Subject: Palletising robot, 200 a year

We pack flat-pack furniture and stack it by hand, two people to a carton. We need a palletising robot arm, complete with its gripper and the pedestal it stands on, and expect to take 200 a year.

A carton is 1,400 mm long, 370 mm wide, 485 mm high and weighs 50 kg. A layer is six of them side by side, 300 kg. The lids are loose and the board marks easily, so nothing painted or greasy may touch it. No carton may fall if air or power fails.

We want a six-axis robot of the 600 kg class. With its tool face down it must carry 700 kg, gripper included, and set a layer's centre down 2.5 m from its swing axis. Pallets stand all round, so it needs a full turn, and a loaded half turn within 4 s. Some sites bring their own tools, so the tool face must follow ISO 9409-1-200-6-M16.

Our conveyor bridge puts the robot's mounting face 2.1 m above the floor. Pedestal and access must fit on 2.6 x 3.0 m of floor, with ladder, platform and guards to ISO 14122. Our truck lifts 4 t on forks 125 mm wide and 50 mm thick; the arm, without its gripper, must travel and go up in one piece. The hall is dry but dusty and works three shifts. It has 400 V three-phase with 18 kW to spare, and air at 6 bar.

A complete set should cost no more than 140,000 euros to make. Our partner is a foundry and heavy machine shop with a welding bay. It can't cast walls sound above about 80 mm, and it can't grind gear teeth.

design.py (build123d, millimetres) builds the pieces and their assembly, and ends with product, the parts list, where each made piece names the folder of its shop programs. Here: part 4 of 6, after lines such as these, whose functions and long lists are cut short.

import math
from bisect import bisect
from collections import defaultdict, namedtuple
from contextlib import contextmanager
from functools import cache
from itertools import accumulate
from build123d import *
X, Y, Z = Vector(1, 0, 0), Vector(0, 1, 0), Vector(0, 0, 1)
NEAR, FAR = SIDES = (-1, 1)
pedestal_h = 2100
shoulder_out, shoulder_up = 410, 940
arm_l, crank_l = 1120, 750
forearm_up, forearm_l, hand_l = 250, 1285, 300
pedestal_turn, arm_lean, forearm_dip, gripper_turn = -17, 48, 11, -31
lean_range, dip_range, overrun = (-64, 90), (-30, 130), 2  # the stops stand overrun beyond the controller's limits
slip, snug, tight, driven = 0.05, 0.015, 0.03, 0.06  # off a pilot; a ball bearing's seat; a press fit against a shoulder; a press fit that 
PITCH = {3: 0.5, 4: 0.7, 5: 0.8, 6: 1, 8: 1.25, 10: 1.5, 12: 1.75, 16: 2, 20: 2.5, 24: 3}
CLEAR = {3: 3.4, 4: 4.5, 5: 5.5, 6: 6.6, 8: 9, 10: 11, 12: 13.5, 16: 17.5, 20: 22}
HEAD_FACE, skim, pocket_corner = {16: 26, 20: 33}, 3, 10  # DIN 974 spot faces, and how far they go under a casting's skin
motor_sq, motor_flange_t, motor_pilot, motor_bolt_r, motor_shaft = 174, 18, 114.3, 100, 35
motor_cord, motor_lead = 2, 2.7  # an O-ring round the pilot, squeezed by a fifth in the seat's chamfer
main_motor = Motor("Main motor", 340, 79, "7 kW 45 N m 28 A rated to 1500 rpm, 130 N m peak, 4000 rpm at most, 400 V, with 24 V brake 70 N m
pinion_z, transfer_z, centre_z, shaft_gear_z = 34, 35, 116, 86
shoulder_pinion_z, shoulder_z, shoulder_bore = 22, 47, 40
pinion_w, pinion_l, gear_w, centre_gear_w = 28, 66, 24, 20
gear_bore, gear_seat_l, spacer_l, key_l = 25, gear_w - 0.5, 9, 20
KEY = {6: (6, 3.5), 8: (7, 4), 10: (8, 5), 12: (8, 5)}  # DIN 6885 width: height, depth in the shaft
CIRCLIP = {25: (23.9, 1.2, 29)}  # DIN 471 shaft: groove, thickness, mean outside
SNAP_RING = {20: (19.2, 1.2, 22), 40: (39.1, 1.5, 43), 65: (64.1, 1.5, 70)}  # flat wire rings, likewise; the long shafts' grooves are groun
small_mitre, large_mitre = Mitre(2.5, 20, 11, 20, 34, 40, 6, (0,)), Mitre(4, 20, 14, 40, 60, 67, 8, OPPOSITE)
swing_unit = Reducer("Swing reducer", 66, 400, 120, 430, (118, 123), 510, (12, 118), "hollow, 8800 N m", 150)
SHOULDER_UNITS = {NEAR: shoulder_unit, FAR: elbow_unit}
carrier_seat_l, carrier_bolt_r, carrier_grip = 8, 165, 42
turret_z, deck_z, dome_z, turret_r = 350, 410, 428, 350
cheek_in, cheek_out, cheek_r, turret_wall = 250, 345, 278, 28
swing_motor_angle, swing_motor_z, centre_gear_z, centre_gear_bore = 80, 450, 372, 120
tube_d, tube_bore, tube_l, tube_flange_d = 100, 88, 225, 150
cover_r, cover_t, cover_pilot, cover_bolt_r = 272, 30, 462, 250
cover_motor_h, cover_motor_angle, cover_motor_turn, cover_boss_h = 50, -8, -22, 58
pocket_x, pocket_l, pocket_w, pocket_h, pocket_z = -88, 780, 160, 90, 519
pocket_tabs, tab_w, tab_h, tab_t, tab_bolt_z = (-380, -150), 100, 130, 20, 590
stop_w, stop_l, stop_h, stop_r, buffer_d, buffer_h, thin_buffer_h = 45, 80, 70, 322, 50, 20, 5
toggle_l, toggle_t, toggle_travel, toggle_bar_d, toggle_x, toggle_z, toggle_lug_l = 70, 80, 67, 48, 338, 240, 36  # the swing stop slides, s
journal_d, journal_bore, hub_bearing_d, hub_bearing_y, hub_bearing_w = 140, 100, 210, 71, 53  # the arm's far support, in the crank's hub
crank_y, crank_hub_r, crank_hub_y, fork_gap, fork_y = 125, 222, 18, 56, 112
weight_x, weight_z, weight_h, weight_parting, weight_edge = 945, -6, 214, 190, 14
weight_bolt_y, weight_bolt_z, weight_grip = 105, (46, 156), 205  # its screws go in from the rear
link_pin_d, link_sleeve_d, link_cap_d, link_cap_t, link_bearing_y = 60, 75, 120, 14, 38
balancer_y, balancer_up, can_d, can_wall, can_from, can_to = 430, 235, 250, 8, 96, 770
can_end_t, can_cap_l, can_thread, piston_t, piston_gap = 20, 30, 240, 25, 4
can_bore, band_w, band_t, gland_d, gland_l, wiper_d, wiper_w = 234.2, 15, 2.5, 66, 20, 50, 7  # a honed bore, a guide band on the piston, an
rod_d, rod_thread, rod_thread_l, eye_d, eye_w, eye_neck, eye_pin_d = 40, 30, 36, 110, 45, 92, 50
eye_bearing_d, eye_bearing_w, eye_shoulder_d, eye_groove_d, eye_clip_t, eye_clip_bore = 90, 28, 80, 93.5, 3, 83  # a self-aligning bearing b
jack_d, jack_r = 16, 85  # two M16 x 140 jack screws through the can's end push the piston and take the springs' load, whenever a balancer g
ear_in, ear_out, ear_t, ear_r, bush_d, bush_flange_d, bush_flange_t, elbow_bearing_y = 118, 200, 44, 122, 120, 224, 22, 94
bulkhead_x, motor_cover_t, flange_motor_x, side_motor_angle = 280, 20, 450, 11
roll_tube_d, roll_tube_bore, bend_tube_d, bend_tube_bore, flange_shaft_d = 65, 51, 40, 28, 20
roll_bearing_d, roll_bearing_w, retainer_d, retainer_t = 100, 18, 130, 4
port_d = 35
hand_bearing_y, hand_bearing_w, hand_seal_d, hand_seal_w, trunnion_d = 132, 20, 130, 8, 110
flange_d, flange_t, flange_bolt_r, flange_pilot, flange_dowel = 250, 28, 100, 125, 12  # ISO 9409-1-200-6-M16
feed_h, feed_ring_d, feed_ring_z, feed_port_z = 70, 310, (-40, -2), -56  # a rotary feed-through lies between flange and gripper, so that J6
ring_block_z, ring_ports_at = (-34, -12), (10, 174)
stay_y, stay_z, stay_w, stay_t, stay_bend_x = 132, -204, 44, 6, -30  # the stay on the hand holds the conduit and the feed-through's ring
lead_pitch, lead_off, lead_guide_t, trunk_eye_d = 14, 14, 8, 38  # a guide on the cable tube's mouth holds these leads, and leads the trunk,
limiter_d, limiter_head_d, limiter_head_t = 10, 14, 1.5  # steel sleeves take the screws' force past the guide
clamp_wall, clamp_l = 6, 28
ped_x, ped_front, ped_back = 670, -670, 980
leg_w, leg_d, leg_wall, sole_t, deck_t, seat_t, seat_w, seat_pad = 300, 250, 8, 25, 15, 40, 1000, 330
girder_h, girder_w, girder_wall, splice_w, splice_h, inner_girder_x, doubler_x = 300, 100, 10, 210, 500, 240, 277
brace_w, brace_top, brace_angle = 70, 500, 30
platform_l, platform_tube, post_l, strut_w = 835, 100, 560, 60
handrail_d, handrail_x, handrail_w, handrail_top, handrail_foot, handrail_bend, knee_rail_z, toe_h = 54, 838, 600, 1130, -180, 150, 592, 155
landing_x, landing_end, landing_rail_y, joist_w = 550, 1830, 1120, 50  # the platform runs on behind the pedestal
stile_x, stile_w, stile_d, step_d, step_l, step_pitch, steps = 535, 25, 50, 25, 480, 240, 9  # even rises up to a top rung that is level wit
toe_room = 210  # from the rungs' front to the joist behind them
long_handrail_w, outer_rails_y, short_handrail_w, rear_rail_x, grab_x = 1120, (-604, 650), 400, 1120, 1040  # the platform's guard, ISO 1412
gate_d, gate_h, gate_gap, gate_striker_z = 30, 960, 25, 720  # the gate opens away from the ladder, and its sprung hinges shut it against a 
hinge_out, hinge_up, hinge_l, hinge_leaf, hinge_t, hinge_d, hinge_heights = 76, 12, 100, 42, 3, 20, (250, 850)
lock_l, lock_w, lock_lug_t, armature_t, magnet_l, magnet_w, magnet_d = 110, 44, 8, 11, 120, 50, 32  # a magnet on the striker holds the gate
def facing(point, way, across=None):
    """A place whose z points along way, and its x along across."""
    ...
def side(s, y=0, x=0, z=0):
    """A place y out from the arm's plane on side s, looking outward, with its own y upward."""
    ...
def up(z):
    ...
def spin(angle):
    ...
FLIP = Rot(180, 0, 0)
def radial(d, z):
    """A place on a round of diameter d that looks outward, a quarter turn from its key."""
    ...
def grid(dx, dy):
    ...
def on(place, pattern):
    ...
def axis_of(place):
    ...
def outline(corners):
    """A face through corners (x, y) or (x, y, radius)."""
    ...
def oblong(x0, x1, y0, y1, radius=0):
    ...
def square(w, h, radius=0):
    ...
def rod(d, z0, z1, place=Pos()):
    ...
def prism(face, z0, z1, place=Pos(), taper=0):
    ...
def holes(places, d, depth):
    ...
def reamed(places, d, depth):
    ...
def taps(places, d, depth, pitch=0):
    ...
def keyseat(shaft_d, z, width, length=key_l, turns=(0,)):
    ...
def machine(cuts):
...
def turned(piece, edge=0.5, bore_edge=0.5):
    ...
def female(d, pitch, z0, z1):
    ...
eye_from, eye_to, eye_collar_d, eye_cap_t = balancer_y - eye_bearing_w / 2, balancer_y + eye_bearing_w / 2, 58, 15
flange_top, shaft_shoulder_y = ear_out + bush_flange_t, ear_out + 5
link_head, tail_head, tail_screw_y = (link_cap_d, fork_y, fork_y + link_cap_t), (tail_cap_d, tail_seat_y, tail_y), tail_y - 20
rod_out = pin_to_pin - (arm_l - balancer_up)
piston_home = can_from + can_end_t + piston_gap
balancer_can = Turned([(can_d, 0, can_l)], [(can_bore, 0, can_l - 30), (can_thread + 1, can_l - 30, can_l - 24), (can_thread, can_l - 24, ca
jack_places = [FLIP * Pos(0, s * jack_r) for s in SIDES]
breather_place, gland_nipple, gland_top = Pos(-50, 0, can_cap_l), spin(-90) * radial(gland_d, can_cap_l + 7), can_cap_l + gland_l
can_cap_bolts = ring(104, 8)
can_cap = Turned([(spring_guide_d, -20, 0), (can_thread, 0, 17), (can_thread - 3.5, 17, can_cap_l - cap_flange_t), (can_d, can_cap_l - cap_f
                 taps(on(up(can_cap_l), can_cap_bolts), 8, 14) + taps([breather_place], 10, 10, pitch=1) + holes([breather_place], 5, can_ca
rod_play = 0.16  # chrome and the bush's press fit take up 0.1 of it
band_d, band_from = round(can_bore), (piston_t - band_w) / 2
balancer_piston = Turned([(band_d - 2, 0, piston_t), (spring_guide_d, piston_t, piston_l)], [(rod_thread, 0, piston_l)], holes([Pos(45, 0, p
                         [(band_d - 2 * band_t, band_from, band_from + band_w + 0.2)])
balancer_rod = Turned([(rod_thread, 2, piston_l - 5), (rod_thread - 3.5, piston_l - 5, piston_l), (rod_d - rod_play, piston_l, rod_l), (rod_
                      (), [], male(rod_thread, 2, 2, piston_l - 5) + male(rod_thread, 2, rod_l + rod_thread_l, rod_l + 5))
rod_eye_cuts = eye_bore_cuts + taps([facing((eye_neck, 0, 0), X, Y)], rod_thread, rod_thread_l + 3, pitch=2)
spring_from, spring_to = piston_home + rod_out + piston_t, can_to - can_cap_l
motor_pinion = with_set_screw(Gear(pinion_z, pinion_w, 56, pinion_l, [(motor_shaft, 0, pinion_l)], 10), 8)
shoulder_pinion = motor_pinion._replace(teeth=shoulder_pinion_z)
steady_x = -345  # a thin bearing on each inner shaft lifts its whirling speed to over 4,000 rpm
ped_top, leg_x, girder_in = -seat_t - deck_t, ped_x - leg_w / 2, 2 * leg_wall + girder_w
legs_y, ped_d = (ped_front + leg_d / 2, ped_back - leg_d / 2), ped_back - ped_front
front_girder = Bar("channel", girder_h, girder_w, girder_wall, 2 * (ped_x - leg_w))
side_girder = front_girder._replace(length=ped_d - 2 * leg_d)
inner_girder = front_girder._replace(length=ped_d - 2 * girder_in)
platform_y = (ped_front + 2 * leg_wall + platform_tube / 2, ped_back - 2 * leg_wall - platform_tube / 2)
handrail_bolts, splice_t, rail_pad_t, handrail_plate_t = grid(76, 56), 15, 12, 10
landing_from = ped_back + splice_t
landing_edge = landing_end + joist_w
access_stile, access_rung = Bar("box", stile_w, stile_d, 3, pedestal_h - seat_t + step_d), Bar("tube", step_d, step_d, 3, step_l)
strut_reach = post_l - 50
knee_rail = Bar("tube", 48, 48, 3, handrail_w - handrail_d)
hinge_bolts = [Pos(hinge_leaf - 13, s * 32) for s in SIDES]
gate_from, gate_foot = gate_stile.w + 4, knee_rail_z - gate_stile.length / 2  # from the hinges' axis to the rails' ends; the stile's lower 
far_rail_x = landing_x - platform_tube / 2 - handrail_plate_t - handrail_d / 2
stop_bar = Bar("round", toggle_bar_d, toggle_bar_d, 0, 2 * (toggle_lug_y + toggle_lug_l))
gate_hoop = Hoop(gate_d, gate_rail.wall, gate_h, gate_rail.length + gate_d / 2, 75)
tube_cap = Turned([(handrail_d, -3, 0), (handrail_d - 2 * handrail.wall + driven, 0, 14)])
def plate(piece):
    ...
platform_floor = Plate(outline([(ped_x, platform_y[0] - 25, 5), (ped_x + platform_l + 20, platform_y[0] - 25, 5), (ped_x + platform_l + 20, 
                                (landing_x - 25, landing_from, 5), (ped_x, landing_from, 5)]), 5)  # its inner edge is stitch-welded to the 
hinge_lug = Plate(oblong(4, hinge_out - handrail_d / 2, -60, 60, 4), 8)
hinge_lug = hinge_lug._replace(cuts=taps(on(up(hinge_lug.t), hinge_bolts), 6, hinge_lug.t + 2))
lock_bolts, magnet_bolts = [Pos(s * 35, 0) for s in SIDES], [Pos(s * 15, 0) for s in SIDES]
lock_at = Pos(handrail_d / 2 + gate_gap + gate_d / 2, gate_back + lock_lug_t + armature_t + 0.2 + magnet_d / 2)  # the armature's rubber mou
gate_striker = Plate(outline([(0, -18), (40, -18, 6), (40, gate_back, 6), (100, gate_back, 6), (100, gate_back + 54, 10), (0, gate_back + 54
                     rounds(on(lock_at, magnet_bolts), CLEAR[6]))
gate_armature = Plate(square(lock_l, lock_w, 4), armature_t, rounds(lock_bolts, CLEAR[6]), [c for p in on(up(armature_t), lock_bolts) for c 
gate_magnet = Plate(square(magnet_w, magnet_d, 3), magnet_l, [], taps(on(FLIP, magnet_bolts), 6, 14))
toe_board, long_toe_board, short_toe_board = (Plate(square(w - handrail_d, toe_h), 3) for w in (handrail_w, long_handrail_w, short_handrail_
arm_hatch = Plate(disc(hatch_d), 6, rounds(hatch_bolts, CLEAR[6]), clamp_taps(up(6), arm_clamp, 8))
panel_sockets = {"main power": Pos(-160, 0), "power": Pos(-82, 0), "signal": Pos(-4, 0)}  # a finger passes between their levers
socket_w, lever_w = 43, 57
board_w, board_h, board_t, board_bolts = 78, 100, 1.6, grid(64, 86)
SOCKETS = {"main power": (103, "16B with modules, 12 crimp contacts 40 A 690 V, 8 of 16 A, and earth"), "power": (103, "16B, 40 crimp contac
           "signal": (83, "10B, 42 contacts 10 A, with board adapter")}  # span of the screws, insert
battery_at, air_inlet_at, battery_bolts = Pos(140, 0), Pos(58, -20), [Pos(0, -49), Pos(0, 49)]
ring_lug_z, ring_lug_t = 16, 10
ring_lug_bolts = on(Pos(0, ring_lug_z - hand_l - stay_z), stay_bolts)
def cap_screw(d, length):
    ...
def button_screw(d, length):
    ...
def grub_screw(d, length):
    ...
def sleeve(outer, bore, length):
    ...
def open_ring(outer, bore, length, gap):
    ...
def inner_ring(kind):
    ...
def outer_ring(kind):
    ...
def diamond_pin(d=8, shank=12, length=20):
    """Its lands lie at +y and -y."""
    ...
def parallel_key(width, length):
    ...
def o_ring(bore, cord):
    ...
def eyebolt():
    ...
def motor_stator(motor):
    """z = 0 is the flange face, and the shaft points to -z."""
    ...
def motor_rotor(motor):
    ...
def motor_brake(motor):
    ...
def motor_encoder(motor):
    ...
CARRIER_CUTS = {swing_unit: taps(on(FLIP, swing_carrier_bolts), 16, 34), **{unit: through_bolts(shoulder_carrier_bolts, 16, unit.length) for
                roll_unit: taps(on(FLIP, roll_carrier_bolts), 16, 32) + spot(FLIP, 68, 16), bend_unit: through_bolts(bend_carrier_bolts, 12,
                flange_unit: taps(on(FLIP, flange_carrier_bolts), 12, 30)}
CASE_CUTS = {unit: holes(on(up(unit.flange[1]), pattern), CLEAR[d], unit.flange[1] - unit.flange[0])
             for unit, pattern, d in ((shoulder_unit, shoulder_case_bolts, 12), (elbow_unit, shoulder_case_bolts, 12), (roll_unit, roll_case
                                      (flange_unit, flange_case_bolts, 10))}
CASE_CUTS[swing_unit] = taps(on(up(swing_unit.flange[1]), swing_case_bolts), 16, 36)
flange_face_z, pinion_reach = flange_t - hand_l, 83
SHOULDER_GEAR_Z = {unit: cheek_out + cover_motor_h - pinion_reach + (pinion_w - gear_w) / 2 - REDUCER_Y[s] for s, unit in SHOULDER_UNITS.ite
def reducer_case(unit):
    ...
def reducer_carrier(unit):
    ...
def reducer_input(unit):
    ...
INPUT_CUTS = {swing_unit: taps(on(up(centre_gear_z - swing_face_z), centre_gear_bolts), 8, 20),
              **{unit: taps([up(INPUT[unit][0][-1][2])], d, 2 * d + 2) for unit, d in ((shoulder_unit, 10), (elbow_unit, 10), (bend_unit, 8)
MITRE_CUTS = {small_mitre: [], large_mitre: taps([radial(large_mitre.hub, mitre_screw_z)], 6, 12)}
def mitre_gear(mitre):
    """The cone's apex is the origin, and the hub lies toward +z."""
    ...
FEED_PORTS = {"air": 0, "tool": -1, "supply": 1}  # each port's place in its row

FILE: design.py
def core_port(name):
    return spin(11 * FEED_PORTS[name]) * facing((flange_d / 2, 0, feed_port_z), X, Z)


def ring_port(name):
    return Pos(*ring_ports_at, ring_block_z[1]) * Pos(-26 * FEED_PORTS[name], 0)


def feed_race(play=0):
    return rod(flange_d + 12 + 2 * play, -27 - play, -15 + play)


def feed_core():
    """Both its faces are those of the tool flange, ISO 9409-1-200-6-M16."""
    with BuildPart() as core:
        add([rod(flange_d, -feed_h, 0), rod(flange_pilot - slip, -feed_h - 8, 0), feed_race()])
        add([rod(100, -feed_h - 8, 0), rod(flange_pilot, -9, 0)], mode=Mode.SUBTRACT)
        machine(holes(tool_bolts, CLEAR[16], feed_h) + reamed([Pos(flange_bolt_r, 0), Pos(flange_bolt_r, 0, -feed_h) * FLIP], flange_dowel, 16))
    return core.part


def feed_ring():
    lug = facing((stay_bend_x, stay_y + stay_t + ring_lug_t, hand_l + stay_z), Y, -X)
    with BuildPart() as ring_:
        add([rod(feed_ring_d, *feed_ring_z), prism(oblong(-24, 24, stay_y + stay_t, stay_y + stay_t + ring_lug_t), feed_ring_z[0], ring_lug_z + 10)])
        add(prism(oblong(ring_ports_at[0] - 42, ring_ports_at[0] + 42, stay_y + stay_t, ring_ports_at[1] + 16, 5), *ring_block_z))
        add([rod(flange_d + 0.1, -feed_h, 0), feed_race(0.05)], mode=Mode.SUBTRACT)
        machine(holes(on(lug, ring_lug_bolts), CLEAR[6], ring_lug_t))
    return ring_.part


def tube_plug(bar):
    with BuildPart() as insert:
        extrude(square(bar.w, bar.h, 2 * bar.wall), -4)
        extrude(square(bar.w - 2 * bar.wall + driven, bar.h - 2 * bar.wall + driven, bar.wall), 16)
        extrude(square(bar.w - 2 * bar.wall - 5, bar.h - 2 * bar.wall - 5, 1), 16, mode=Mode.SUBTRACT)
    return insert.part


def spring_hinge(s):
    """The leaf that lies toward s along x. One carries the pin and both end knuckles, the other the barrel with the spring in it."""
    pin, barrel_end = facing((0, 0, hinge_up), Y, X), hinge_l / 2 - 20
    with BuildPart() as leaf:
        extrude(spin(90 - 90 * s) * oblong(hinge_d / 2 + 1, hinge_leaf, -hinge_l / 2, hinge_l / 2), hinge_t)
        for y0, y1 in ((-hinge_l / 2, -barrel_end - 0.1), (barrel_end + 0.1, hinge_l / 2)) if s == FAR else ((-barrel_end, barrel_end),):
            add([rod(hinge_d, y0, y1, pin), prism(oblong(*sorted((0, s * hinge_d)), y0, y1), 0, hinge_t)])
        add(rod(8 + 0.1 * (s == NEAR), -hinge_l / 2, hinge_l / 2, pin), mode=Mode.ADD if s == FAR else Mode.SUBTRACT)
        machine(holes(on(spin(90 - 90 * s) * up(hinge_t), hinge_bolts), CLEAR[6], hinge_t))
    return leaf.part


def tie_mount():
    with BuildPart() as mount:
        extrude(oblong(-8, 24, -7, 7, 2), 3)
        extrude(oblong(8, 24, -7, 7, 2), 10)
        extrude(up(3) * oblong(12, 20, -8, 8), 4, mode=Mode.SUBTRACT)
        machine(holes([up(3)], CLEAR[3], 3))
    return mount.part


def cable_clamp(clamp):
    r = clamp.bore / 2 + clamp_wall
    high, half = 2 * r + clamp.stand, r + clamp.ways[-1]
    with BuildPart() as saddle:
        extrude(square(clamp_l, clamp.span + 14, 4), 8)
        with BuildSketch(Plane.YZ):
            add(outline([(-half, 0), (half, 0), (half, high, r - 1), (-half, high, r - 1)]))
        extrude(amount=clamp_l / 2, both=True)
        add([rod(clamp.bore, -clamp_l, clamp_l, facing((0, y, high - r), X)) for y in clamp.ways], mode=Mode.SUBTRACT)
        machine(holes(on(up(8), clamp_bolts(clamp)), CLEAR[6], 8))
    return saddle.part


board_spacer = Turned([(4, -4, 0), (8, 0, 12)], (), taps([up(12)], 4, 8))


def panel_socket(name):
    span = SOCKETS[name][0]
    with BuildPart() as socket:
        extrude(square(socket_w, span + 10, 5), 5)
        extrude(square(socket_w, span - 10, 4), 28)
        for turn in (0, 180):  # the two locking levers on their pegs
            add(spin(turn) * rod(8, -lever_w / 2, lever_w / 2, facing((0, span / 2 - 28, 17), X)))
            add(spin(turn) * prism(oblong(1 - lever_w / 2, lever_w / 2 - 1, span / 2 - 35, span / 2 - 21), 11, 40))
            add(spin(turn) * prism(oblong(1 - lever_w / 2, lever_w / 2 - 1, span / 2 - 35, span / 2 + 14, 3), 30, 40))
            add(spin(turn) * prism(oblong(-socket_w / 2 - 1, socket_w / 2 + 1, 0, span / 2 + 7), 28, 41), mode=Mode.SUBTRACT)
        extrude(square(35, span - 22, 3), -13)
        extrude(square(11, 47) - square(7, 43), -16)
        machine(holes(on(up(5), grid(32, span)), CLEAR[4], 5))
    return socket.part


def battery_box():
    with BuildPart() as case:
        extrude(square(96, 110, 6), 5)
        extrude(square(86, 86, 6), 16)
        extrude(square(81, 81, 3), -62)
        machine(holes(on(up(5), battery_bolts), CLEAR[4], 5))
    return case.part


# ---------------------------------------------------------------- made pieces: material and finish

YELLOW, GREEN, BLACK, GREY = "#f2d21b paint", "#3f7d4e paint", "black paint", "#3a3e46 paint"
S235, S355, C45, ALLOY, CASE_STEEL = "mild steel S235", "structural steel S355", "steel C45", "alloy steel 42CrMo4", "case-hardening steel 16MnCr5"
STAINLESS, DUCTILE, A356, ALU = "stainless steel 304", "ductile iron", "aluminium A356", "aluminium 6061-T6"
MADE = [(S235, GREEN, "Sole, Leg, Front girder, Side girder, Inner girder, Front brace, Side brace, Pedestal deck, Robot seat, Splice plate, Girder doubler, Platform beam, Platform joist, Platform post, Platform strut, Platform floor, Landing beam, Landing joist, Edge joist, Ladder joist, Rail pad"),
        (S235, "#6fae86 paint", "Beam tube, Cross tube, Adapter plate, Cylinder lug, Lug gusset, Press pad, Outrigger, Valve stand, Conduit arm, Hose post, Long rail bed, Short rail bed"),
        (S235, BLACK, "Fork pocket, Pocket tab"),
        (S235, YELLOW, "Handrail, Handrail plate, Knee rail, Toe board, Access stile, Access rung, Stop block, Arm hatch"),
        ("cast iron", YELLOW, "Counterweight"),
        (S235, YELLOW, "Long handrail, Long knee rail, Long toe board, Short handrail, Short knee rail, Short toe board, Grab hoop, Foot plate, Hinge lug, Gate striker, Lock lug, Gate stile, Gate hoop, Gate rail, Outlet angle"),
        (S235, GREY, "Connector panel, Base cover"),
        ("FR4", "green plastic", "Junction board"),
        ("acetal (POM)", "black plastic", "Lead guide"),
        (DUCTILE, GREY, "Base"),
        (DUCTILE, YELLOW, "Turret, Shoulder cover, Lower arm, Crank, Rear link, Wrist housing, Hand housing"),
        (DUCTILE, "cast iron", "Balancer piston"),
        (A356, YELLOW, "Forearm, Near wrist cover, Far wrist cover"),
        (ALU, YELLOW, "Motor cover"),
        (ALU, BLACK, "Motor spacer"),
        (S355, YELLOW, "Balancer can, Can end, Can eye, Can cap, Rod eye"),
        (ALLOY, "chrome", "Balancer rod"),
        (ALLOY, "blackened steel", "Elbow shaft, Balancer pin, Link pin, Tool flange, Bend cross shaft, Flange cross shaft, Stop bar"),
        (C45, "blackened steel", "Eye cap, Centring ring, Cartridge, Bend cartridge, Hand trunnion, Gear spacer, Cross shaft sleeve, Idler stud, Elbow bush, Elbow spacer, Link spacer"),
        (C45, BLACK, "Link cap"),
        (C45, YELLOW, "Stop dog"),
        (S235, "blackened steel", "Crush tube"),
        (C45, "steel", "Centre gear"),
        ("hardened shaft steel", "steel", "Roll tube, Bend tube, Flange shaft"),
        (CASE_STEEL, "steel", "Motor pinion, Shoulder pinion, Shoulder gear, Transfer gear, Idler gear, Roll gear, Bend gear"),
        ("spring steel", "blackened steel", "Outer spring, Inner spring"),
        ("phosphor bronze", "bronze", "Rod bush"),
        (S355, "blackened steel", "Stop toggle, Bearing retainer"),
        (ALU, "aluminium", "Head plate, Lift bracket, Cable tube, Seal plate, Ladder rung, Ladder upright, Ladder lug, Press rib"),
        ("aluminium 5052-H32", "aluminium", "Clamp bracket, Press plate"),
        ("aluminium 6063-T6", "aluminium", "Head tie"),
        (STAINLESS, "stainless steel", "Fork tube, Fork upright, Finger hanger, Fork finger, Finger bridge, Rod lug, Fork rail bed, Tie shim"),
        (C45, YELLOW, "Painted link cap"),
        (ALLOY, YELLOW, "Tail pin"),
        (S235, "#6fae86 paint", "Top tube, Beam post, Cross chord, Beam end plate, Post gusset"),
        (S235, BLACK, "Conduit stay"),
        (ALU, "aluminium", "Carriage housing")]
PIECES = {name: {"folder": name.lower().replace(" ", "_"), "material": material, "finish": finish} for material, finish, names in MADE for name in names.split(", ")}
for name, listed in (("Balancer can", balancer_can.threads), ("Can cap", can_cap.threads), ("Balancer piston", balancer_piston.threads), ("Balancer rod", balancer_rod.threads), ("Rod eye", threads(rod_eye_cuts))):
    PIECES[name]["threads"] = listed

Bearing = namedtuple("Bearing", "name code bore outer width")
elbow_bearing, link_bearing = Bearing("Elbow bearing", "taper roller bearing 32020 X", 100, 150, 32), Bearing("Link bearing", "taper roller bearing 32012 X", 60, 95, 23)
eye_bearing = Bearing("Eye bearing", "sealed spherical roller bearing BS2-2210-2RS", eye_pin_d, eye_bearing_d, eye_bearing_w)
roll_bearing, bend_bearing = Bearing("Roll tube bearing", "ball bearing 6013-2RS C3", roll_tube_d, roll_bearing_d, roll_bearing_w), Bearing("Bend tube bearing", "ball bearing 6008-2RS", 40, 68, 15)
hub_bearing = Bearing("Hub bearing", "sealed spherical roller bearing 23028-2RS", journal_d, hub_bearing_d, hub_bearing_w)
bend_tail_bearing, small_needle = Bearing("Bend tail bearing", "ball bearing 61808-2RS", 40, 52, 7), Bearing("Small needle bearing", "needle roller bearing NK20/16", 20, 28, 16)
tube_steady, shaft_steady = Bearing("Tube steady bearing", "ball bearing 61708-2RS", 40, 50, 6), Bearing("Shaft steady bearing", "ball bearing 61704-2RS", 20, 27, 4)
mitre_bearing, bend_cross_bearing = Bearing("Mitre bearing", "taper roller bearing 32006 X", 30, 55, 17), Bearing("Bend shaft bearing", "taper roller bearing 32005 X", 25, 47, 15)
cross_bearing, idler_bearing = Bearing("Cross shaft bearing", "BEARING 6005", 25, 47, 12), Bearing("Idler bearing", "ball bearing 6005 C3", 25, 47, 12)
shaft_bearing = Bearing("Flange shaft bearing", "BEARING 6204", 20, 47, 14)
hand_bearing, input_bearing = Bearing("Hand bearing", "ball bearing 61922-2RS", trunnion_d, 150, hand_bearing_w), Bearing("Input bearing", "ball bearing 6206", 30, 62, 16)

# ---------------------------------------------------------------- the frames of the links, in the pose as drawn

TURRET = up(pedestal_h)
BASE = TURRET * spin(pedestal_turn)
SHOULDER = TURRET * Pos(-shoulder_out, 0, shoulder_up)
ARM, CRANK = SHOULDER * Rot(0, -arm_lean, 0), SHOULDER * Rot(0, -forearm_dip, 0)
LINK = Pos((CRANK * Pos(crank_l, 0)).position) * Rot(0, -arm_lean, 0)
FOREARM = Pos((ARM * up(arm_l)).position) * Rot(0, -forearm_dip, 0)
WRIST = FOREARM * Pos(-forearm_l, 0, forearm_up)
HAND = Pos(WRIST.position)
TOOL = HAND * up(-hand_l) * spin(gripper_turn)

# ---------------------------------------------------------------- parts list and order of work

# The cap screws are of class 12.9. Their thread lock also seals those that enter a gear room; the balancer rods' threads take the high-strength kind.
# Joint faces of gear rooms that have no O-ring take liquid gasket, which is not drawn
# "press" also stands for keys, dowels, rubber-cased seals and bearing rings under a standing load, whose fit lies in their own tolerance: they are drawn size on size

PLACES, BOUGHT, BODIES = defaultdict(list), {}, defaultdict(list)
JOINS, JOINTS, LOOPS, COUPLES, DRIVES, SPRINGS, STOPS, BENCH = [], [], [], [], [], [], [], [[]]


def buy(name, sold_as, shape, finish="steel", **more):
    PIECES.setdefault(name, {"bought": sold_as, "finish": finish, **{k: v for k, v in more.items() if v}})
    BOUGHT[name] = shape
    return name


def place(piece, link, *places):
    """Gives copies of a piece their places and their link, and returns their names."""
    names = [f"{piece}-{len(PLACES[piece]) + k + 1}" for k in range(len(places))]
    PLACES[piece] += places
    BODIES[link] += names
    return names


def step(names, way=None, travel=100):
    """way is where the copies come from, or a list of moves from their place outward."""
    BENCH[-1].append({"put": names, **({} if way is None else {"path": way} if isinstance(way, list) else {"from": way, "travel": travel})})


def put(piece, link, at, way=None, travel=100, **joins):
    """One copy, brought in from way; weld=, press= and so on name what it is joined to."""
    name = place(piece, link, at)[0]
    step([name], way, travel)
    JOINS.extend([name, other, how] for how, others in joins.items() for other in ([others] if isinstance(others, str) else others))
    return name


@contextmanager
def group(name, way=None, travel=100):
    BENCH.append([])
    yield
    steps = BENCH.pop()
    BENCH[-1].append({"group": name, "steps": steps})
    step(["@" + name], way, travel)


FLAKE_COATED = {(8, 20), (8, 25), (8, 30), (8, 35), (10, 35)}  # those that stand open on the gripper


def screws(d, length, link, face, pattern=(Pos(),), room=5, way=None):
    piece = buy(f"Screw M{d}x{length} with thread lock", f"ISO4762 M{d}x{length}", lambda: cap_screw(d, length), "zinc steel" if (d, length) in FLAKE_COATED else "blackened steel")
    step(place(piece, link, *on(face, pattern)), way or axis_of(face), length + room)


def set_screw(d, length, link, tip):
    piece = buy(f"Set screw M{d}x{length} with thread lock", f"ISO4026 M{d}x{length}", lambda: grub_screw(d, length), "blackened steel")
    put(piece, link, tip * up(length), axis_of(tip), length + 10)


def lock_hub(gear, link, at):
    cut = gear.cuts[0]
    set_screw(cut.d, cut.d + 2, link, at * radial(round(gear.bores[-1][0]), cut.place.position.Z))


def rubber_ring(name, bore, cord, link, at, way):
    put(buy(name, f"ORING {bore}x{cord}", lambda: o_ring(bore, cord), "black rubber"), link, at * up(-0.4 * cord), way, 100)


def grease_plugs(link, places):
    piece = buy("Grease plug", "screw plug DIN 906 M10x1", lambda: grub_screw(10, 10), "zinc steel", threads=male(10, 1, 0, -10))
    step(place(piece, link, *places), axis_of(places[0]), 20)


def washer(name, bore, outer, thick, link, at):
    put(buy(name, f"large washer {bore}x{outer}x{thick}", lambda: sleeve(outer, bore, thick)), link, at, axis_of(at), 20)
    return at * up(thick)


def keyed_gear(link, at, shaft, piece="Transfer gear"):
    """A gear on its key. A stud in the shaft's end draws it on, so that no bearing takes the force; a screw then holds it against its shoulder."""
    gear = put(piece, link, at, axis_of(at), press=shaft)
    if piece == "Transfer gear":
        face = washer("End washer", 8.4, 30, 3, link, at * up(gear_w))
        put(buy("Button screw M8x16 with thread lock", "ISO7380 M8x16", lambda: button_screw(8, 16), "blackened steel"), link, face, axis_of(at), 25)
    else:
        screws(10, 20, link, washer("Large end washer", 10.5, 50, 3, link, at * up(gear_w)))
    return gear


def circlip(d, link, face, way=None, travel=60):
    """It lies on the z side of the face that it holds."""
    (groove, thick, outer), name, kind = (CIRCLIP[d], "Circlip", "external retaining clip DIN 471") if d in CIRCLIP else (SNAP_RING[d], "Snap ring", "flat wire retaining clip for a shallow groove")
    put(buy(f"{name} {d}", f"{kind} {d}x{thick}", lambda: open_ring(outer, groove, thick, d / 8), "blackened steel", material="spring steel", flexible=True), link, face, way or axis_of(face), travel)


def grease_nipples(name, d, link, places):
    piece = buy(name, f"grease nipple DIN 71412 M{d}x1", lambda: turned(Turned([(d, -7, 0), (d + 3, 0, 6), (6.5, 6, 14)])), "zinc steel", threads=male(d, 1, 0, -7))
    step(place(piece, link, *places), axis_of(places[0]), 20)


def buffers(link, places, high=buffer_h):
    piece = buy("Buffer" if high == buffer_h else "Thin buffer", f"polyurethane buffer {buffer_d}x{high} with M8 stud", lambda: turned(Turned([(8, -12, 0), (buffer_d, 0, high)])), "black rubber",
                threads=male(8, PITCH[8], 0, -12))
    step(place(piece, link, *places), axis_of(places[0]), 20)


def port_cap():
    return buy("Port cap", f"rubber-cased end cap {port_d}x7 NBR", lambda: sleeve(port_d, 0, 7), "black rubber", material="rubber NBR")

def bearing(kind, at, inner_link, outer_link, way, housing=None, travel=60):
    """Both rings, with the outer one pressed into housing; returns the inner and the outer ring."""
    code = kind.code if kind.code.startswith("BEARING") else f"{kind.code} {kind.bore}x{kind.outer}x{kind.width}"
    rings = (place(buy(kind.name + " inner ring", code, lambda: inner_ring(kind)), inner_link, at)
             + place(buy(kind.name + " outer ring", code, lambda: outer_ring(kind)), outer_link, at))
    step(rings, way, travel)
    if housing:
        JOINS.append([rings[1], housing, "press"])
    return rings


def needle_bearing(kind, at, link, way, housing):
    """It has no inner ring: the needles run on the shaft. Retaining compound holds it, so that it keeps its play."""
    put(buy(kind.name, f"{kind.code} {kind.bore}x{kind.outer}x{kind.width}", lambda: sleeve(kind.outer, kind.bore + slip, kind.width)), link, at, way, 60, glue=housing)


def lip_seal(name, bore, outer, width, wider=0, narrower=0):
    """It is drawn as it sits, where its seat is wider or its shaft narrower than the size."""
    return buy(name, f"radial shaft seal {bore}x{outer}x{width} NBR", lambda: sleeve(outer + wider, bore - narrower, width), "black rubber", material="rubber NBR")


def key(width, link, shaft_place, shaft_d, z, shaft, length=key_l, turns=(0,), way=None):
    piece = buy(f"{'Key' if length == key_l else 'Long key'} {width}", f"parallel key DIN 6885 A {width}x{KEY[width][0]}x{length}", lambda: parallel_key(width, length))
    for cut in keyseat(shaft_d, z, width, length, turns):
        put(piece, link, shaft_place * cut.place, way or axis_of(shaft_place * cut.place), 12, press=shaft)


def dowel(d, length):
    return buy(f"Dowel {d}x{length}", f"ISO2338 {d}x{length}", lambda: sleeve(d, 0, length))


def dowel_pair(link, face, pattern, housing):
    """A round pin, and a diamond pin that is relieved toward it."""
    first, second = (at.position for at in on(face * up(-12), pattern))
    for pin, at in ((dowel(8, 20), first), (buy("Diamond pin", "hardened diamond locating pin 8x20", diamond_pin), second)):
        put(pin, link, facing(at, axis_of(face), second - first), axis_of(face), press=housing)


def joint(name, fixed, moves, at, axis, kind="hinge", **more):
    JOINTS.append({"name": name, "type": kind, "on": fixed, "moves": moves, "at": at.position, "axis": axis, **more})


def follower(name, fixed, at, drive, ratio, between, **more):
    """A shaft that turns about the z of its place, geared to the joint drive."""
    joint(name, fixed, name, at, axis_of(at))
    COUPLES.append({"follows": name, "drive": drive, "ratio": ratio, "between": between, **more})


def reducer(unit, at, case_link, carrier_link, input_link, way=None, travel=150, carrier_turn=0, input_turn=0):
    sold_as = f"two-stage cycloidal reducer {unit.ratio}:1, {unit.rating} rated, with angular contact main bearings and output seal"
    parts = (("case", reducer_case, case_link, 0, 0.36, CASE_CUTS[unit]), ("carrier", reducer_carrier, carrier_link, carrier_turn, 0.61, CARRIER_CUTS[unit]),
             ("input", reducer_input, input_link, input_turn, 0, INPUT_CUTS.get(unit, [])))
    names = [place(buy(f"{unit.name} {part}", sold_as, lambda make=make: make(unit), BLACK if part == "case" else "steel", grams=round(1000 * share * unit.kg), threads=threads(cuts)), link, at * spin(turn))[0]
             for part, make, link, turn, share, cuts in parts]
    step(names, way, travel)
    return names


def servo(motor, at, link, rotor_link, rotor_turn=0):
    sold_as = f"AC servo motor {motor.rating}, absolute encoder and shaft seal"
    parts = (("stator", motor_stator, link, 0, 0.58, BLACK), ("rotor", motor_rotor, rotor_link, rotor_turn, 0.26, "steel"), ("brake", motor_brake, link, 0, 0.14, BLACK),
             ("encoder", motor_encoder, link, 0, 0.02, "#d8203c plastic"))
    names = [place(buy(f"{motor.name} {part}", sold_as, lambda make=make: make(motor), finish, grams=round(1000 * share * motor.kg)), owner, at * spin(turn))[0]
             for part, make, owner, turn, share, finish in parts]
    step(names)
    motor_ring(link, at, -axis_of(at))
    return names


def motor_ring(link, at, way):
    rubber_ring("Motor O-ring", int(motor_pilot), motor_cord, link, at, way)


MOTORS = {}


def geared_motor(axis, motor, at, link, toward, gear, teeth, drive, pinion_place=up(-pinion_reach)):
    """A motor with its pinion, which has a tooth pointing at the angle toward."""
    with group(axis + " motor", axis_of(at), 130):
        parts = servo(motor, at, link, axis + " rotor", toward)
        piece, sizes = ("Shoulder pinion", shoulder_pinion) if teeth == shoulder_z else ("Motor pinion", motor_pinion)
        pinion = put(piece, axis + " rotor", at * spin(toward) * pinion_place, -axis_of(at), 90)
        lock_hub(sizes, axis + " rotor", placed(pinion))
    screws(12, 35 if link == "forearm" else 40, link, at * up(motor_flange_t), motor_bolts)
    follower(axis + " rotor", link, at, drive, -teeth / sizes.teeth, [pinion, gear])
    MOTORS[axis] = (motor, at, parts)


def drive(axis, rated, peak, speed, coupled=None):
    DRIVES.append({"joint": axis, "by": MOTORS[axis][2][:2], "rated": rated, "peak": peak, "speed": speed, "brake": True, **({"with": coupled} if coupled else {})})


def way_in(frame, x=0, y=0, z=0):
    return (frame * Pos(x, y, z)).position - frame.position


def fix(piece, at, way, travel=400, **joins):
    return put(piece, "base", BASE * at, way, travel, **joins)


platform_level = -seat_t - platform_floor.t - platform_tube / 2
Railing = namedtuple("Railing", "place width size on_pads")  # the place lies on the face behind its first foot
RAILINGS = {"near": Railing(Pos(handrail_x, platform_y[0] - platform_tube / 2), handrail_w, "", False),
            "far": Railing(Pos(landing_x - platform_tube / 2, landing_rail_y + handrail_w) * spin(-90), handrail_w, "", False),
            **{f"outer {k}": Railing(Pos(ped_x + platform_l + rail_pad_t, y) * spin(90), long_handrail_w, "long ", True) for k, y in enumerate(outer_rails_y, 1)},
            "rear": Railing(Pos(rear_rail_x + short_handrail_w, landing_edge + rail_pad_t) * spin(180), short_handrail_w, "short ", True)}
grab_feet = [Pos(grab_x, y, rail_pad_t - seat_t) for y in (landing_rail_y, landing_rail_y + handrail_w)]


def railing_feet(railing):
    return [railing.place * side(NEAR, 0, x, platform_level) for x in (0, railing.width)]


def build_pedestal():
    px, py = way_in(BASE, x=1), way_in(BASE, y=1)
    girder_z, legs, girders = ped_top - girder_h / 2, {}, {}
    deck = fix("Pedestal deck", up(ped_top), None)
    for i in SIDES:
        for j, y in zip(SIDES, legs_y):
            legs[i, j] = fix("Leg", Pos(i * leg_x, y, sole_t - pedestal_h), -Z, weld=deck)
    for j, y, leg_y in zip(SIDES, (ped_front, ped_back), legs_y):
        pair = [legs[i, j] for i in SIDES]
        girders[j] = fix("Front girder", facing((j * front_girder.length / 2, y - j * girder_in, girder_z), X * -j, Z), -Z, pedestal_h, weld=pair + [deck])
        for i in SIDES:
            fix("Girder doubler", facing((i * doubler_x, y - j * (girder_in - girder_wall), girder_z + 15), Y * j, X), py * j, weld=girders[j])
        fix("Front brace", Pos(leg_w - ped_x, leg_y + j * 60, -brace_top) * Rot(0, 90 + brace_angle, 0), py * j, weld=pair)
        for i in SIDES:
            splice = fix("Splice plate", facing((i * leg_x, y, ped_top - splice_h / 2), Y * j, X), py * j, weld=legs[i, j])
    for i in SIDES:
        pair, middle = [legs[i, j] for j in SIDES], (ped_front + ped_back) / 2
        fix("Side girder", facing((i * (ped_x - girder_in), middle - i * side_girder.length / 2, girder_z), Y * i, Z), -Z, pedestal_h, weld=pair + [deck])
        fix("Inner girder", facing((i * inner_girder_x, middle - i * inner_girder.length / 2, girder_z), Y * i, Z), -Z, pedestal_h, weld=[*girders.values(), deck])
        fix("Side brace", Pos(i * (leg_x + 60), ped_front + leg_d, -brace_top) * spin(90) * Rot(0, 90 + brace_angle, 0), px * i, weld=pair)
    for (i, j), upright in legs.items():
        fix("Sole", Pos(i * leg_x, legs_y[j == FAR], -pedestal_h), -Z, weld=upright)
    for angle in (0, 90, 180, 270):
        fix("Robot seat", up(-seat_t) * spin(angle), Z, weld=deck)
    level, beams = platform_level, []
    for j, y in zip(SIDES, platform_y):
        beams.append(fix("Platform beam", facing((ped_x, y, level), X, Z * j), px, weld=legs[FAR, j]))
        post = fix("Platform post", Pos(ped_x + platform_tube / 2, y, level - platform_tube / 2 - post_l), px, weld=[legs[FAR, j], beams[-1]])
        fix("Platform strut", Pos(ped_x + platform_tube, y, level - platform_tube / 2 - strut_reach) * Rot(0, 45, 0), py * j, weld=[post, beams[-1]])
    landing = fix("Landing beam", facing((landing_x, landing_from, level), Y, Z), py, weld=splice)
    post = fix("Platform post", Pos(landing_x, landing_from + platform_tube / 2, level - platform_tube / 2 - post_l), py, weld=[splice, landing])
    fix("Platform strut", Pos(landing_x, landing_from + platform_tube, level - platform_tube / 2 - strut_reach) * spin(90) * Rot(0, 45, 0), -px, weld=[post, landing])
    joists = []
    for x in (grab_x, ped_x + platform_l - joist_w / 2):
        joist = fix("Platform joist", facing((x, platform_y[0] + platform_tube / 2, level), Y, Z), Z, weld=beams)
        joists.append(fix("Landing joist", facing((x, platform_y[1] + platform_tube / 2, level), Y, Z), Z, weld=beams[1]))
    edge = fix("Edge joist", facing((grab_x - joist_w / 2, landing_end + joist_w / 2, level), X, Z), py, weld=joists)
    stile_y = landing_edge + stile_d / 2
    behind = fix("Ladder joist", facing((landing_x + platform_tube / 2, stile_y + step_d / 2 - toe_room - joist_w / 2, level), X, Z), Z, weld=[landing, joists[0]])
    feet = [foot for railing in RAILINGS.values() if railing.on_pads for foot in railing_feet(railing)]
    for foot, member in zip(feet, (beams[0], joist, joist, joists[1], edge, edge)):
        fix("Rail pad", foot * up(-rail_pad_t), axis_of(BASE * foot), weld=member)
    floor = fix("Platform floor", up(level + platform_tube / 2), Z, weld=[*beams, landing, edge, behind, deck])
    for foot in grab_feet:
        fix("Rail pad", foot * up(-rail_pad_t), Z, weld=floor)
    stiles = [fix("Access stile", Pos(x, stile_y, -pedestal_h), py, weld=member) for x, member in ((stile_x, landing), (stile_x + stile_w + step_l, edge))]
    for k in range(steps):
        fix("Access rung", facing((stile_x + stile_w / 2, stile_y, -seat_t - step_d / 2 - k * step_pitch), X, Z), py, weld=stiles)


def hoop_panel(at, width, size, toe_gap, piece=None):
    """A hoop with its knee rail and toe board, from the place of its first leg along x."""
    out = way_in(BASE * at, y=-1)
    rail = fix(piece or (size + "handrail").capitalize(), at * side(NEAR, 0, width / 2, handrail_top), None)
    fix((size + "knee rail").capitalize(), at * facing((handrail_d / 2, 0, knee_rail_z), X, Z), out, weld=rail)
    fix((size + "toe board").capitalize(), at * side(NEAR, -toe_board.t / 2, width / 2, toe_h / 2 - seat_t + toe_gap), out, weld=rail)
    return rail


def build_railings():
    """They are bolted on last, when the crane has gone."""
    rail_y = handrail_plate_t + handrail_d / 2
    for k in (1, 2):
        plug_ends("Stile plug", access_stile, "base", f"Access stile-{k}", first=1)
    for name, railing in RAILINGS.items():
        out = way_in(BASE * railing.place, y=-1)
        with group(name + " railing", out):
            rail = hoop_panel(railing.place * Pos(0, -rail_y), railing.width, railing.size, 4)
            for foot in railing_feet(railing):
                fix("Handrail plate", foot, -out, weld=rail)
            if name == "far":
                latch = Pos(far_rail_x, landing_rail_y + handrail_w, gate_striker_z)
                striker = fix("Gate striker", latch, way_in(BASE, 1, 0.5).normalized(), 100, weld=rail)
                lock_sold_as = "electromagnetic guard lock 24 V, holding 1000 N, with armature on rubber mounts, monitored contacts and 10 m lead"
                magnet = buy("Gate magnet", lock_sold_as, lambda: plate(gate_magnet), "zinc steel", grams=1200, threads=threads(gate_magnet.cuts))
                fix(magnet, latch * lock_at * up(gate_striker.t), Z, 100)
                screws(6, 20, "base", BASE * latch * lock_at * FLIP, magnet_bolts)
        for x, foot in zip((0, railing.width), railing_feet(railing)):
            screws(8, 20, "base", BASE * foot * up(handrail_plate_t), handrail_bolts)
            cap = buy("Tube cap", f"ribbed insert for {handrail_d} mm tube", lambda: turned(tube_cap), "black plastic", material="LDPE")
            fix(cap, railing.place * Pos(x, -rail_y, handrail_foot), -Z, 40, press=rail)
    post = Pos(grab_x - hinge_out, landing_rail_y + handrail_w - hinge_lug.t / 2)
    hinges, px, py = [post * side(NEAR, 0, 0, z) for z in hinge_heights], way_in(BASE, x=1), way_in(BASE, y=1)
    with group("grab hoop", Z):
        rail = hoop_panel(Pos(grab_x, landing_rail_y) * spin(90), handrail_w, "", rail_pad_t + handrail_plate_t, "Grab hoop")
        for foot in grab_feet:
            fix("Foot plate", foot, -Z, weld=rail)
        for at in hinges:
            fix("Hinge lug", at * up(-hinge_lug.t), -px, 100, weld=rail)
    for foot in grab_feet:
        screws(8, 20, "base", BASE * foot * up(handrail_plate_t), handrail_bolts)
    with group("gate", -py):
        stile = put("Gate stile", "gate", BASE * post * Pos(-gate_from, 0, gate_foot))
        root = BASE * post * Pos(-gate_from, gate_d / 2, knee_rail_z)
        frame = put("Gate hoop", "gate", root * facing((-gate_hoop.leg, 0, 0), -Y, Z), -px, weld=stile)
        put("Gate rail", "gate", root * facing((0, 0, 0), -X, Z), py, weld=[stile, frame])
        lock = root * facing((-gate_hoop.leg, gate_d / 2, gate_striker_z + gate_striker.t + magnet_l / 2 - knee_rail_z), Y, Z)
        put("Lock lug", "gate", lock, py, weld=frame)
        put(buy("Gate armature", lock_sold_as, lambda: plate(gate_armature), "zinc steel", grams=400), "gate", lock * up(lock_lug_t), py)
        screws(6, 10, "gate", lock * up(lock_lug_t + 4), lock_bolts)
    sold_as = f"self-closing spring hinge for safety gates, {hinge_l} long, 4 N m"
    for at in on(BASE, hinges):
        leaves = [place(buy(f"Gate hinge {part}", sold_as, lambda s=s: spring_hinge(s), "zinc steel"), link, at)[0] for part, s, link in (("pin leaf", FAR, "base"), ("barrel leaf", NEAR, "gate"))]
        step(leaves, -py)
        for link, turn in (("base", 0), ("gate", 180)):
            screws(6, 10, link, at * spin(turn) * up(hinge_t), hinge_bolts)
    reach, offset, room = gate_from + gate_hoop.leg, hinge_up + gate_d / 2, hinge_out - (gate_d + knee_rail.w) / 2
    opened = 90 + round(math.degrees(math.atan2(offset, reach) + math.asin(room / math.hypot(reach, offset))), 2)
    joint("gate", "base", "gate", at * up(hinge_up), Z, range=[0, opened], holds_by=leaves)
    STOPS.extend({"joint": "gate", "at": angle, "between": [frame, other]} for angle, other in ((0, striker), (opened, "Knee rail-3")))


def build_swing_stop():
    """The turret's dog pushes the toggle along its bar, until a crush tube meets the base's lug two degrees past either end of J1."""
    at, along_bar = BASE * side(FAR, 0, toggle_x, toggle_z), way_in(BASE, y=1)
    with group("swing stop", Z):
        toggle = put("Stop toggle", "swing stop", BASE * facing((toggle_x - toggle_t / 2, 0, toggle_z), X, Y))
        tubes = [put("Crush tube", "swing stop", BASE * side(s, toggle_l / 2, toggle_x, toggle_z), along_bar * s, weld=toggle) for s in SIDES]
    put("Stop bar", "base", at * up(-stop_bar.length / 2), along_bar, stop_bar.length + 20)
    for top in on(BASE, toggle_screws):
        set_screw(8, 12, "base", top * up(toggle_z + toggle_bar_d / 2 - toggle_top))
    joint("swing stop", "base", "swing stop", at, along_bar, "slide", range=[-toggle_travel, toggle_travel])
    STOPS.extend({"joint": "swing stop", "at": s * toggle_travel, "between": [tube, "Base-1"]} for s, tube in zip(SIDES, tubes))


def build_swing():
    at, gear_turn = TURRET * up(swing_face_z), swing_motor_angle + 180 / centre_z
    put("Base", "base", BASE)
    earth_stud(BASE * main_earth)
    _, carrier, hollow = reducer(swing_unit, at, "turret", "base", "J1 input", Z, carrier_turn=pedestal_turn, input_turn=gear_turn)
    screws(16, 70, "base", BASE * up(swing_face_z - carrier_grip) * FLIP, swing_carrier_bolts)
    step(place(buy("Eyebolt", "lifting eyebolt DIN 580 M20", eyebolt, "zinc steel", threads=male(20, 2.5, 0, -28)), "base", *on(BASE, eyebolt_places)), Z, 40)
    build_swing_stop()
    gear_place = TURRET * up(centre_gear_z) * spin(gear_turn)
    gear = put("Centre gear", "J1 input", gear_place, Z)
    screws(8, 35, "J1 input", gear_place * up(centre_gear_w), centre_gear_bolts)
    put(lip_seal("Tube seal", tube_d, centre_gear_bore, 12), "J1 input", gear_place * up(centre_gear_w - 12), Z, press=gear)
    put("Turret", "turret", TURRET, Z, 200)
    screws(16, 90, "turret", TURRET * up(deck_z - skim), swing_case_bolts, way=[Z * 260, X * 700])
    grease_plugs("turret", on(TURRET, swing_plugs))
    put("Cable tube", "turret", TURRET * up(dome_z), Z, tube_l + 20)
    lead_plate = put("Lead guide", "turret", TURRET * up(dome_z + 8), Z)
    sizes = Turned([(limiter_d, 0, lead_guide_t), (limiter_head_d, lead_guide_t, lead_guide_t + limiter_head_t)], [(CLEAR[6], 0, lead_guide_t + limiter_head_t)])
    limiter = buy("Compression limiter", f"headed steel compression limiter for M6, {limiter_d}x{lead_guide_t}", lambda: turned(sizes), "zinc steel")
    step(place(limiter, "turret", *on(placed(lead_plate), tube_bolts)), Z, 20)
    screws(6, 25, "turret", placed(lead_plate) * up(lead_guide_t + limiter_head_t), tube_bolts)
    put("Stop dog", "turret", TURRET * dog_place, [Z * -20, X * -250])
    screws(20, 80, "turret", TURRET * dog_place * up(-dog_grip) * FLIP, dog_bolts)
    put("Stop block", "turret", TURRET * stop_place, Z)
    screws(12, 90, "turret", TURRET * stop_place * up(stop_h), stop_bolts)
    buffers("turret", on(TURRET, buffer_places))
    joint("J1", "base", "turret", at, Z, range=[pedestal_turn - 180, pedestal_turn + 180])
    follower("J1 input", "turret", at, "J1", swing_unit.ratio, [hollow, carrier], unit=True)
    geared_motor("J1", main_motor, TURRET * swing_motor_place * spin(-90), "turret", swing_motor_angle + 270, gear, centre_z, "J1 input")
    drive("J1", 8000, 22000, 80)


def build_panel():
    panel = BASE * panel_place
    with group("connector panel", axis_of(panel)):
        put("Connector panel", "base", panel)
        for name, where in panel_sockets.items():
            put(buy(name.capitalize() + " socket", "heavy-duty panel connector " + SOCKETS[name][1], lambda name=name: panel_socket(name), "aluminium", grams=250), "base", panel * up(4) * where, axis_of(panel))
            screws(4, 10, "base", panel * up(9) * where, grid(32, SOCKETS[name][0]))
        put(buy("Battery box", "encoder backup battery box with four D cells, 6 V 15 Ah", battery_box, "black plastic", grams=750), "base", panel * up(4) * battery_at, axis_of(panel))
        screws(4, 10, "base", panel * up(9) * battery_at, battery_bolts)
        union = "bulkhead push-in union M16x1 for 10 mm hose, with nut"
        put(buy("Air inlet", union, lambda: turned(Turned([(16, -22, 0), (22, 0, 14)], [(5.5, -22, 14)])), "brass", threads=male(16, 1, 0, -22)), "base", panel * up(4) * air_inlet_at, axis_of(panel))
        put(buy("Air inlet nut", "lock nut M16x1", lambda: sleeve(22, 16, 5), "brass", threads=female(16, 1, 0, 5)), "base", panel * air_inlet_at * FLIP, -axis_of(panel), 30)
        behind = panel * panel_sockets["signal"] * FLIP
        post = buy("Board spacer", "spacer M4x12, male and female, brass", lambda: turned(board_spacer), "brass", threads=male(4, PITCH[4], 0, -4) + threads(board_spacer.cuts))
        step(place(post, "base", *on(behind, board_bolts)), axis_of(behind), 70)
        put("Junction board", "base", behind * up(12), axis_of(behind), solder="Signal socket-1")
        screws(4, 8, "base", behind * up(12 + board_t), board_bolts)
    screws(6, 16, "base", panel * up(4), panel_bolts)


def build_shoulder():
    with group("lower arm and crank", Z, 700):
        put("Lower arm", "lower arm", ARM)
        for at in (fold_stop, stretch_buffer):
            buffers("lower arm", [ARM * at], thin_buffer_h)
        with group("crank", Y, 400):
            crank = put("Crank", "crank", CRANK)
            bearing(hub_bearing, SHOULDER * side(FAR, hub_bearing_y), "lower arm", "crank", Y, crank, 80)  # its inner ring floats on the journal: each reducer locates its own hub
    for s, axis, link, lean, travel, screw_l, rated in ((NEAR, "J2", "lower arm", arm_lean, lean_range, 120, 9000), (FAR, "J3", "crank", forearm_dip, dip_range, 180, 10500)):
        unit, at, lid, out = SHOULDER_UNITS[s], TURRET * cheek(s, REDUCER_Y[s]), TURRET * cheek(s, cheek_out), Y * s
        with group(axis + " reducer", out, 260):
            _, carrier, shaft = reducer(unit, at, "turret", link, axis + " input", carrier_turn=-s * lean, input_turn=cover_motor_angle + 180)
            gear = keyed_gear(axis + " input", at * spin(cover_motor_angle + 180) * up(SHOULDER_GEAR_Z[unit]), shaft, "Shoulder gear")
            put(port_cap(), link, at * up(1), -out, 30, press=carrier)
        screws(12, 55, "turret", at * up(unit.flange[1]), shoulder_case_bolts)
        screws(16, screw_l, link, at * spin(-s * lean) * up(unit.length - 18), shoulder_carrier_bolts)
        with group(axis + " cover", out):
            cover = put("Shoulder cover", "turret", lid)
            rubber_ring("Cover O-ring", cover_pilot, 3, "turret", lid, -out)
            put("Balancer pin", "turret", SHOULDER * side(s, 0, 0, balancer_up), out, press=cover)
            set_screw(10, 25, "turret", lid * cover_pin * radial(eye_pin_d - 4, -pin_screw_down))
            grease_nipples("Grease nipple", 10, "turret", on(lid, cover_nipples))
        screws(16, 60, "turret", lid * up(cover_t - skim), cover_bolts)
        # J2 and J3 each reach their ends only with the other set so that the elbow stays within its angles
        joint(axis, "turret", link, at, -Y, range=[a - lean for a in travel])
        follower(axis + " input", "turret", at, axis, -s * unit.ratio, [shaft, carrier], unit=True)
        geared_motor(axis, main_motor, lid * cover_motor, "turret", cover_motor_angle + 180 - cover_motor_turn, gear, shoulder_z, axis + " input")
        # The motor gives the rated torque without end up to 30 degrees a second, and for the length of a move above that.
        # Its peak lies within the smaller reducer's momentary 45,000 N m; the controller starts and stops within 22,500.
        # J2 is rated by its reducer, J3 by its motor.
        drive(axis, rated, 30000, 80)
    put("Counterweight", "crank", CRANK * Pos(weight_x, 0, weight_z), way_in(CRANK, x=1), 200)
    screws(20, 240, "crank", CRANK * weight_face * up(weight_grip), weight_bolts)
    for s in SIDES:
        tabs = [TURRET * side(s, cheek_out, x, tab_bolt_z) for x in pocket_tabs]
        with group(f"fork pocket {s}", Y * s):
            tube = put("Fork pocket", "turret", TURRET * facing((pocket_x - pocket_l / 2, s * (cheek_out + tab_t + pocket_w / 2), pocket_z), X, Y))
            for tab in tabs:
                put("Pocket tab", "turret", tab, Y * -s, weld=tube)
        for tab in tabs:
            screws(16, 45, "turret", tab * up(tab_t), tab_bolts)
    put("Arm hatch", "lower arm", ARM * arm_window, Y)
    screws(6, 16, "lower arm", ARM * arm_window * up(arm_hatch.t), hatch_bolts)


def pivot_bearings(kind, spacer, seal, frame, y, inner_link, outer_link, housing):
    """A sealed pair of taper roller bearings; returns the inner rings."""
    rings = []
    for s in SIDES:
        if s == FAR:
            put(spacer, inner_link, frame * side(s), Y, 2 * y)
        rings.append(bearing(kind, frame * side(s, y - kind.width), inner_link, outer_link, Y * s, housing)[0])
        put(seal, outer_link, frame * side(s, y + 1), Y * s, 30, press=housing)
    return rings


def build_elbow():
    rings = pivot_bearings(elbow_bearing, "Elbow spacer", lip_seal("Elbow seal", bush_d, 150, 12), FOREARM, elbow_bearing_y, "forearm", "lower arm", "Lower arm-1")
    put("Forearm", "forearm", FOREARM, way_in(FOREARM, z=1), 400)
    put("Elbow shaft", "forearm", FOREARM * side(FAR), Y, 700, press=rings)
    for s in SIDES:
        put("Elbow bush", "forearm", FOREARM * side(s), Y * s, 380)
        screws(12, 50, "forearm", FOREARM * side(s, flange_top), bush_bolts)
    ends = (("crank", CRANK * Pos(crank_l, 0), ("Link pin", "Link cap", 60, fork_y + link_cap_t)), ("forearm", FOREARM * Pos(crank_l, 0), ("Tail pin", "Painted link cap", 50, tail_screw_y)))
    with group("rear link", way_in(CRANK, z=1), 400):
        link = put("Rear link", "rear link", LINK)
        rings = [pivot_bearings(link_bearing, "Link spacer", lip_seal("Link seal", link_sleeve_d, 95, 10), at, link_bearing_y, owner, "rear link", link) for owner, at, _ in ends]
    for (owner, at, (pin, cap, length, screw_y)), inner in zip(ends, rings):
        put(pin, owner, at * side(NEAR), Y, 250, press=inner)
        put(cap, owner, at * side(NEAR), -Y)
        screws(20, length, owner, at * side(NEAR, screw_y))
    joint("elbow", "lower arm", "forearm", FOREARM, -Y)
    joint("link pivot", "crank", "rear link", LINK, -Y)
    LOOPS.append({"between": ["rear link", "forearm"], "at": ends[1][1].position, "axis": Y})

def build_balancer(s):
    name = ("near" if s == NEAR else "far") + " balancer"
    top, low = FOREARM * side(s, balancer_y), SHOULDER * side(s, balancer_y, 0, balancer_up)
    way = (low.position - top.position).normalized()
    at, can, plunger = facing(top.position, way, Y * s), name + " can", name + " rod"
    with group(name, Y * s):  # jacked out to the distance between its pins, it slides onto them without load
        tube = put("Balancer can", can, at * up(can_from + can_end_t / 2))
        end = put("Can end", can, at * up(can_from), -way, weld=tube)
        lug = put("Can eye", can, facing(top.position, Y * s, way), -way, weld=end)
        with group(name + " piston", way, 700):
            put("Balancer piston", plunger, at * up(piston_home + rod_out))
            band = buy("Guide band", f"split piston guide ring {band_d}x{band_t}x{band_w}, clip-on", lambda: open_ring(band_d, band_d - 2 * band_t, band_w, 6), "brown plastic", material="PTFE", flexible=True)
            put(band, plunger, at * up(piston_home + rod_out + band_from), -way, 30)
            put("Balancer rod", plunger, at * up(piston_home + rod_out), way)
        seats = {"from": [can, (at * up(spring_to)).position], "to": [plunger, (at * up(spring_from)).position]}
        SPRINGS.extend({"copy": put(spring, can, at * up(spring_to) * FLIP, way, 750), **seats} for spring in ("Outer spring", "Inner spring"))
        with group(name + " cap", way, 250):  # it is screwed home in a spring press
            cap = put("Can cap", can, at * up(spring_to))
            screws(8, 12, can, placed(cap) * up(can_cap_l), can_cap_bolts)
            bush = put("Rod bush", can, placed(cap), way, press=cap)
            wiper = buy("Rod wiper", f"metal-cased rod wiper seal {rod_d}x{wiper_d}x{wiper_w} NBR", lambda: sleeve(wiper_d, rod_d - rod_play, wiper_w), "black rubber", material="rubber NBR")
            put(wiper, can, placed(cap) * up(gland_top - wiper_w), way, 20, press=bush)
            grease_nipples("Small grease nipple", 6, can, [placed(cap) * gland_nipple])
            vent = buy("Breather", "sintered bronze breather M10x1", lambda: turned(Turned([(10, -7, 0), (14, 0, 6)], [(4, -7, 6)])), "bronze", threads=male(10, 1, 0, -7))
            put(vent, can, placed(cap) * breather_place, way, 20)
        eye = put("Rod eye", plunger, facing(low.position, Y * s, -way), way)
        clip = buy("Eye circlip", f"internal retaining clip DIN 472 {eye_bearing_d}x{eye_clip_t}", lambda: open_ring(eye_groove_d, eye_clip_bore, eye_clip_t, 20), "blackened steel",
                   material="spring steel", flexible=True)
        for link, pivot, owner, housing in (("forearm", top, can, lug), ("turret", low, plunger, eye)):
            bearing(eye_bearing, pivot * up(-eye_bearing_w / 2), link, owner, Y * s, housing)
            put(clip, owner, pivot * up(eye_bearing_w / 2), Y * s, 30)
    for link, pivot in (("forearm", top), ("turret", low)):
        put("Eye cap", link, pivot * up(eye_bearing_w / 2), Y * s)
        screws(12, 40, link, pivot * up(eye_bearing_w / 2 + eye_cap_t))
    bung = buy("Jack thread plug", f"ISO4026 M{jack_d}x16", lambda: grub_screw(jack_d, 16), "blackened steel")
    step(place(bung, can, *on(placed(end), jack_places)), -way, 25)
    joint(name + " pivot", "forearm", can, top, Y)
    joint(name + " stroke", can, plunger, at * up(can_to), way, "slide")
    LOOPS.append({"between": [plunger, "turret"], "at": low.position, "axis": Y})


def mitre(kind):
    size = "Large" if kind is large_mitre else "Small"
    return buy(size + " mitre gear", f"case-hardened bevel gear 1:1, module {kind.module}, {kind.teeth} teeth, bore {kind.bore} with {'two keyways' if kind is large_mitre else 'keyway'}", lambda: mitre_gear(kind), material=CASE_STEEL,
               threads=threads(MITRE_CUTS[kind]))


roll_turn = 180 - side_motor_angle + 180 / shaft_gear_z
bend_turn = roll_turn - 28 * 360 / shaft_gear_z
bend_pinion_turn = (side_motor_angle - bend_turn + 180 / shaft_gear_z) * shaft_gear_z / pinion_z


def steady(kind, axis, inner_link, outer_link, shaft, tube):
    """A bearing between two snap rings halfway along a shaft; a ribbed rubber band on its outer ring grips the tube round it without play."""
    rear, at = axis_of(axis), axis * up(steady_x)
    circlip(kind.bore, inner_link, at * FLIP, rear, 760)
    inner, outer = bearing(kind, at, inner_link, outer_link, rear, travel=760)
    JOINS.append([inner, shaft, "glue"])
    circlip(kind.bore, inner_link, at * up(kind.width), rear, 760)
    band = buy(kind.name + " band", f"ribbed damping band {kind.outer}x0.6x{kind.width} NBR", lambda: sleeve(kind.outer + 1.2, kind.outer + 0.02, kind.width), "black rubber", material="rubber NBR")
    put(band, outer_link, at, rear, 760, glue=outer, press=tube)
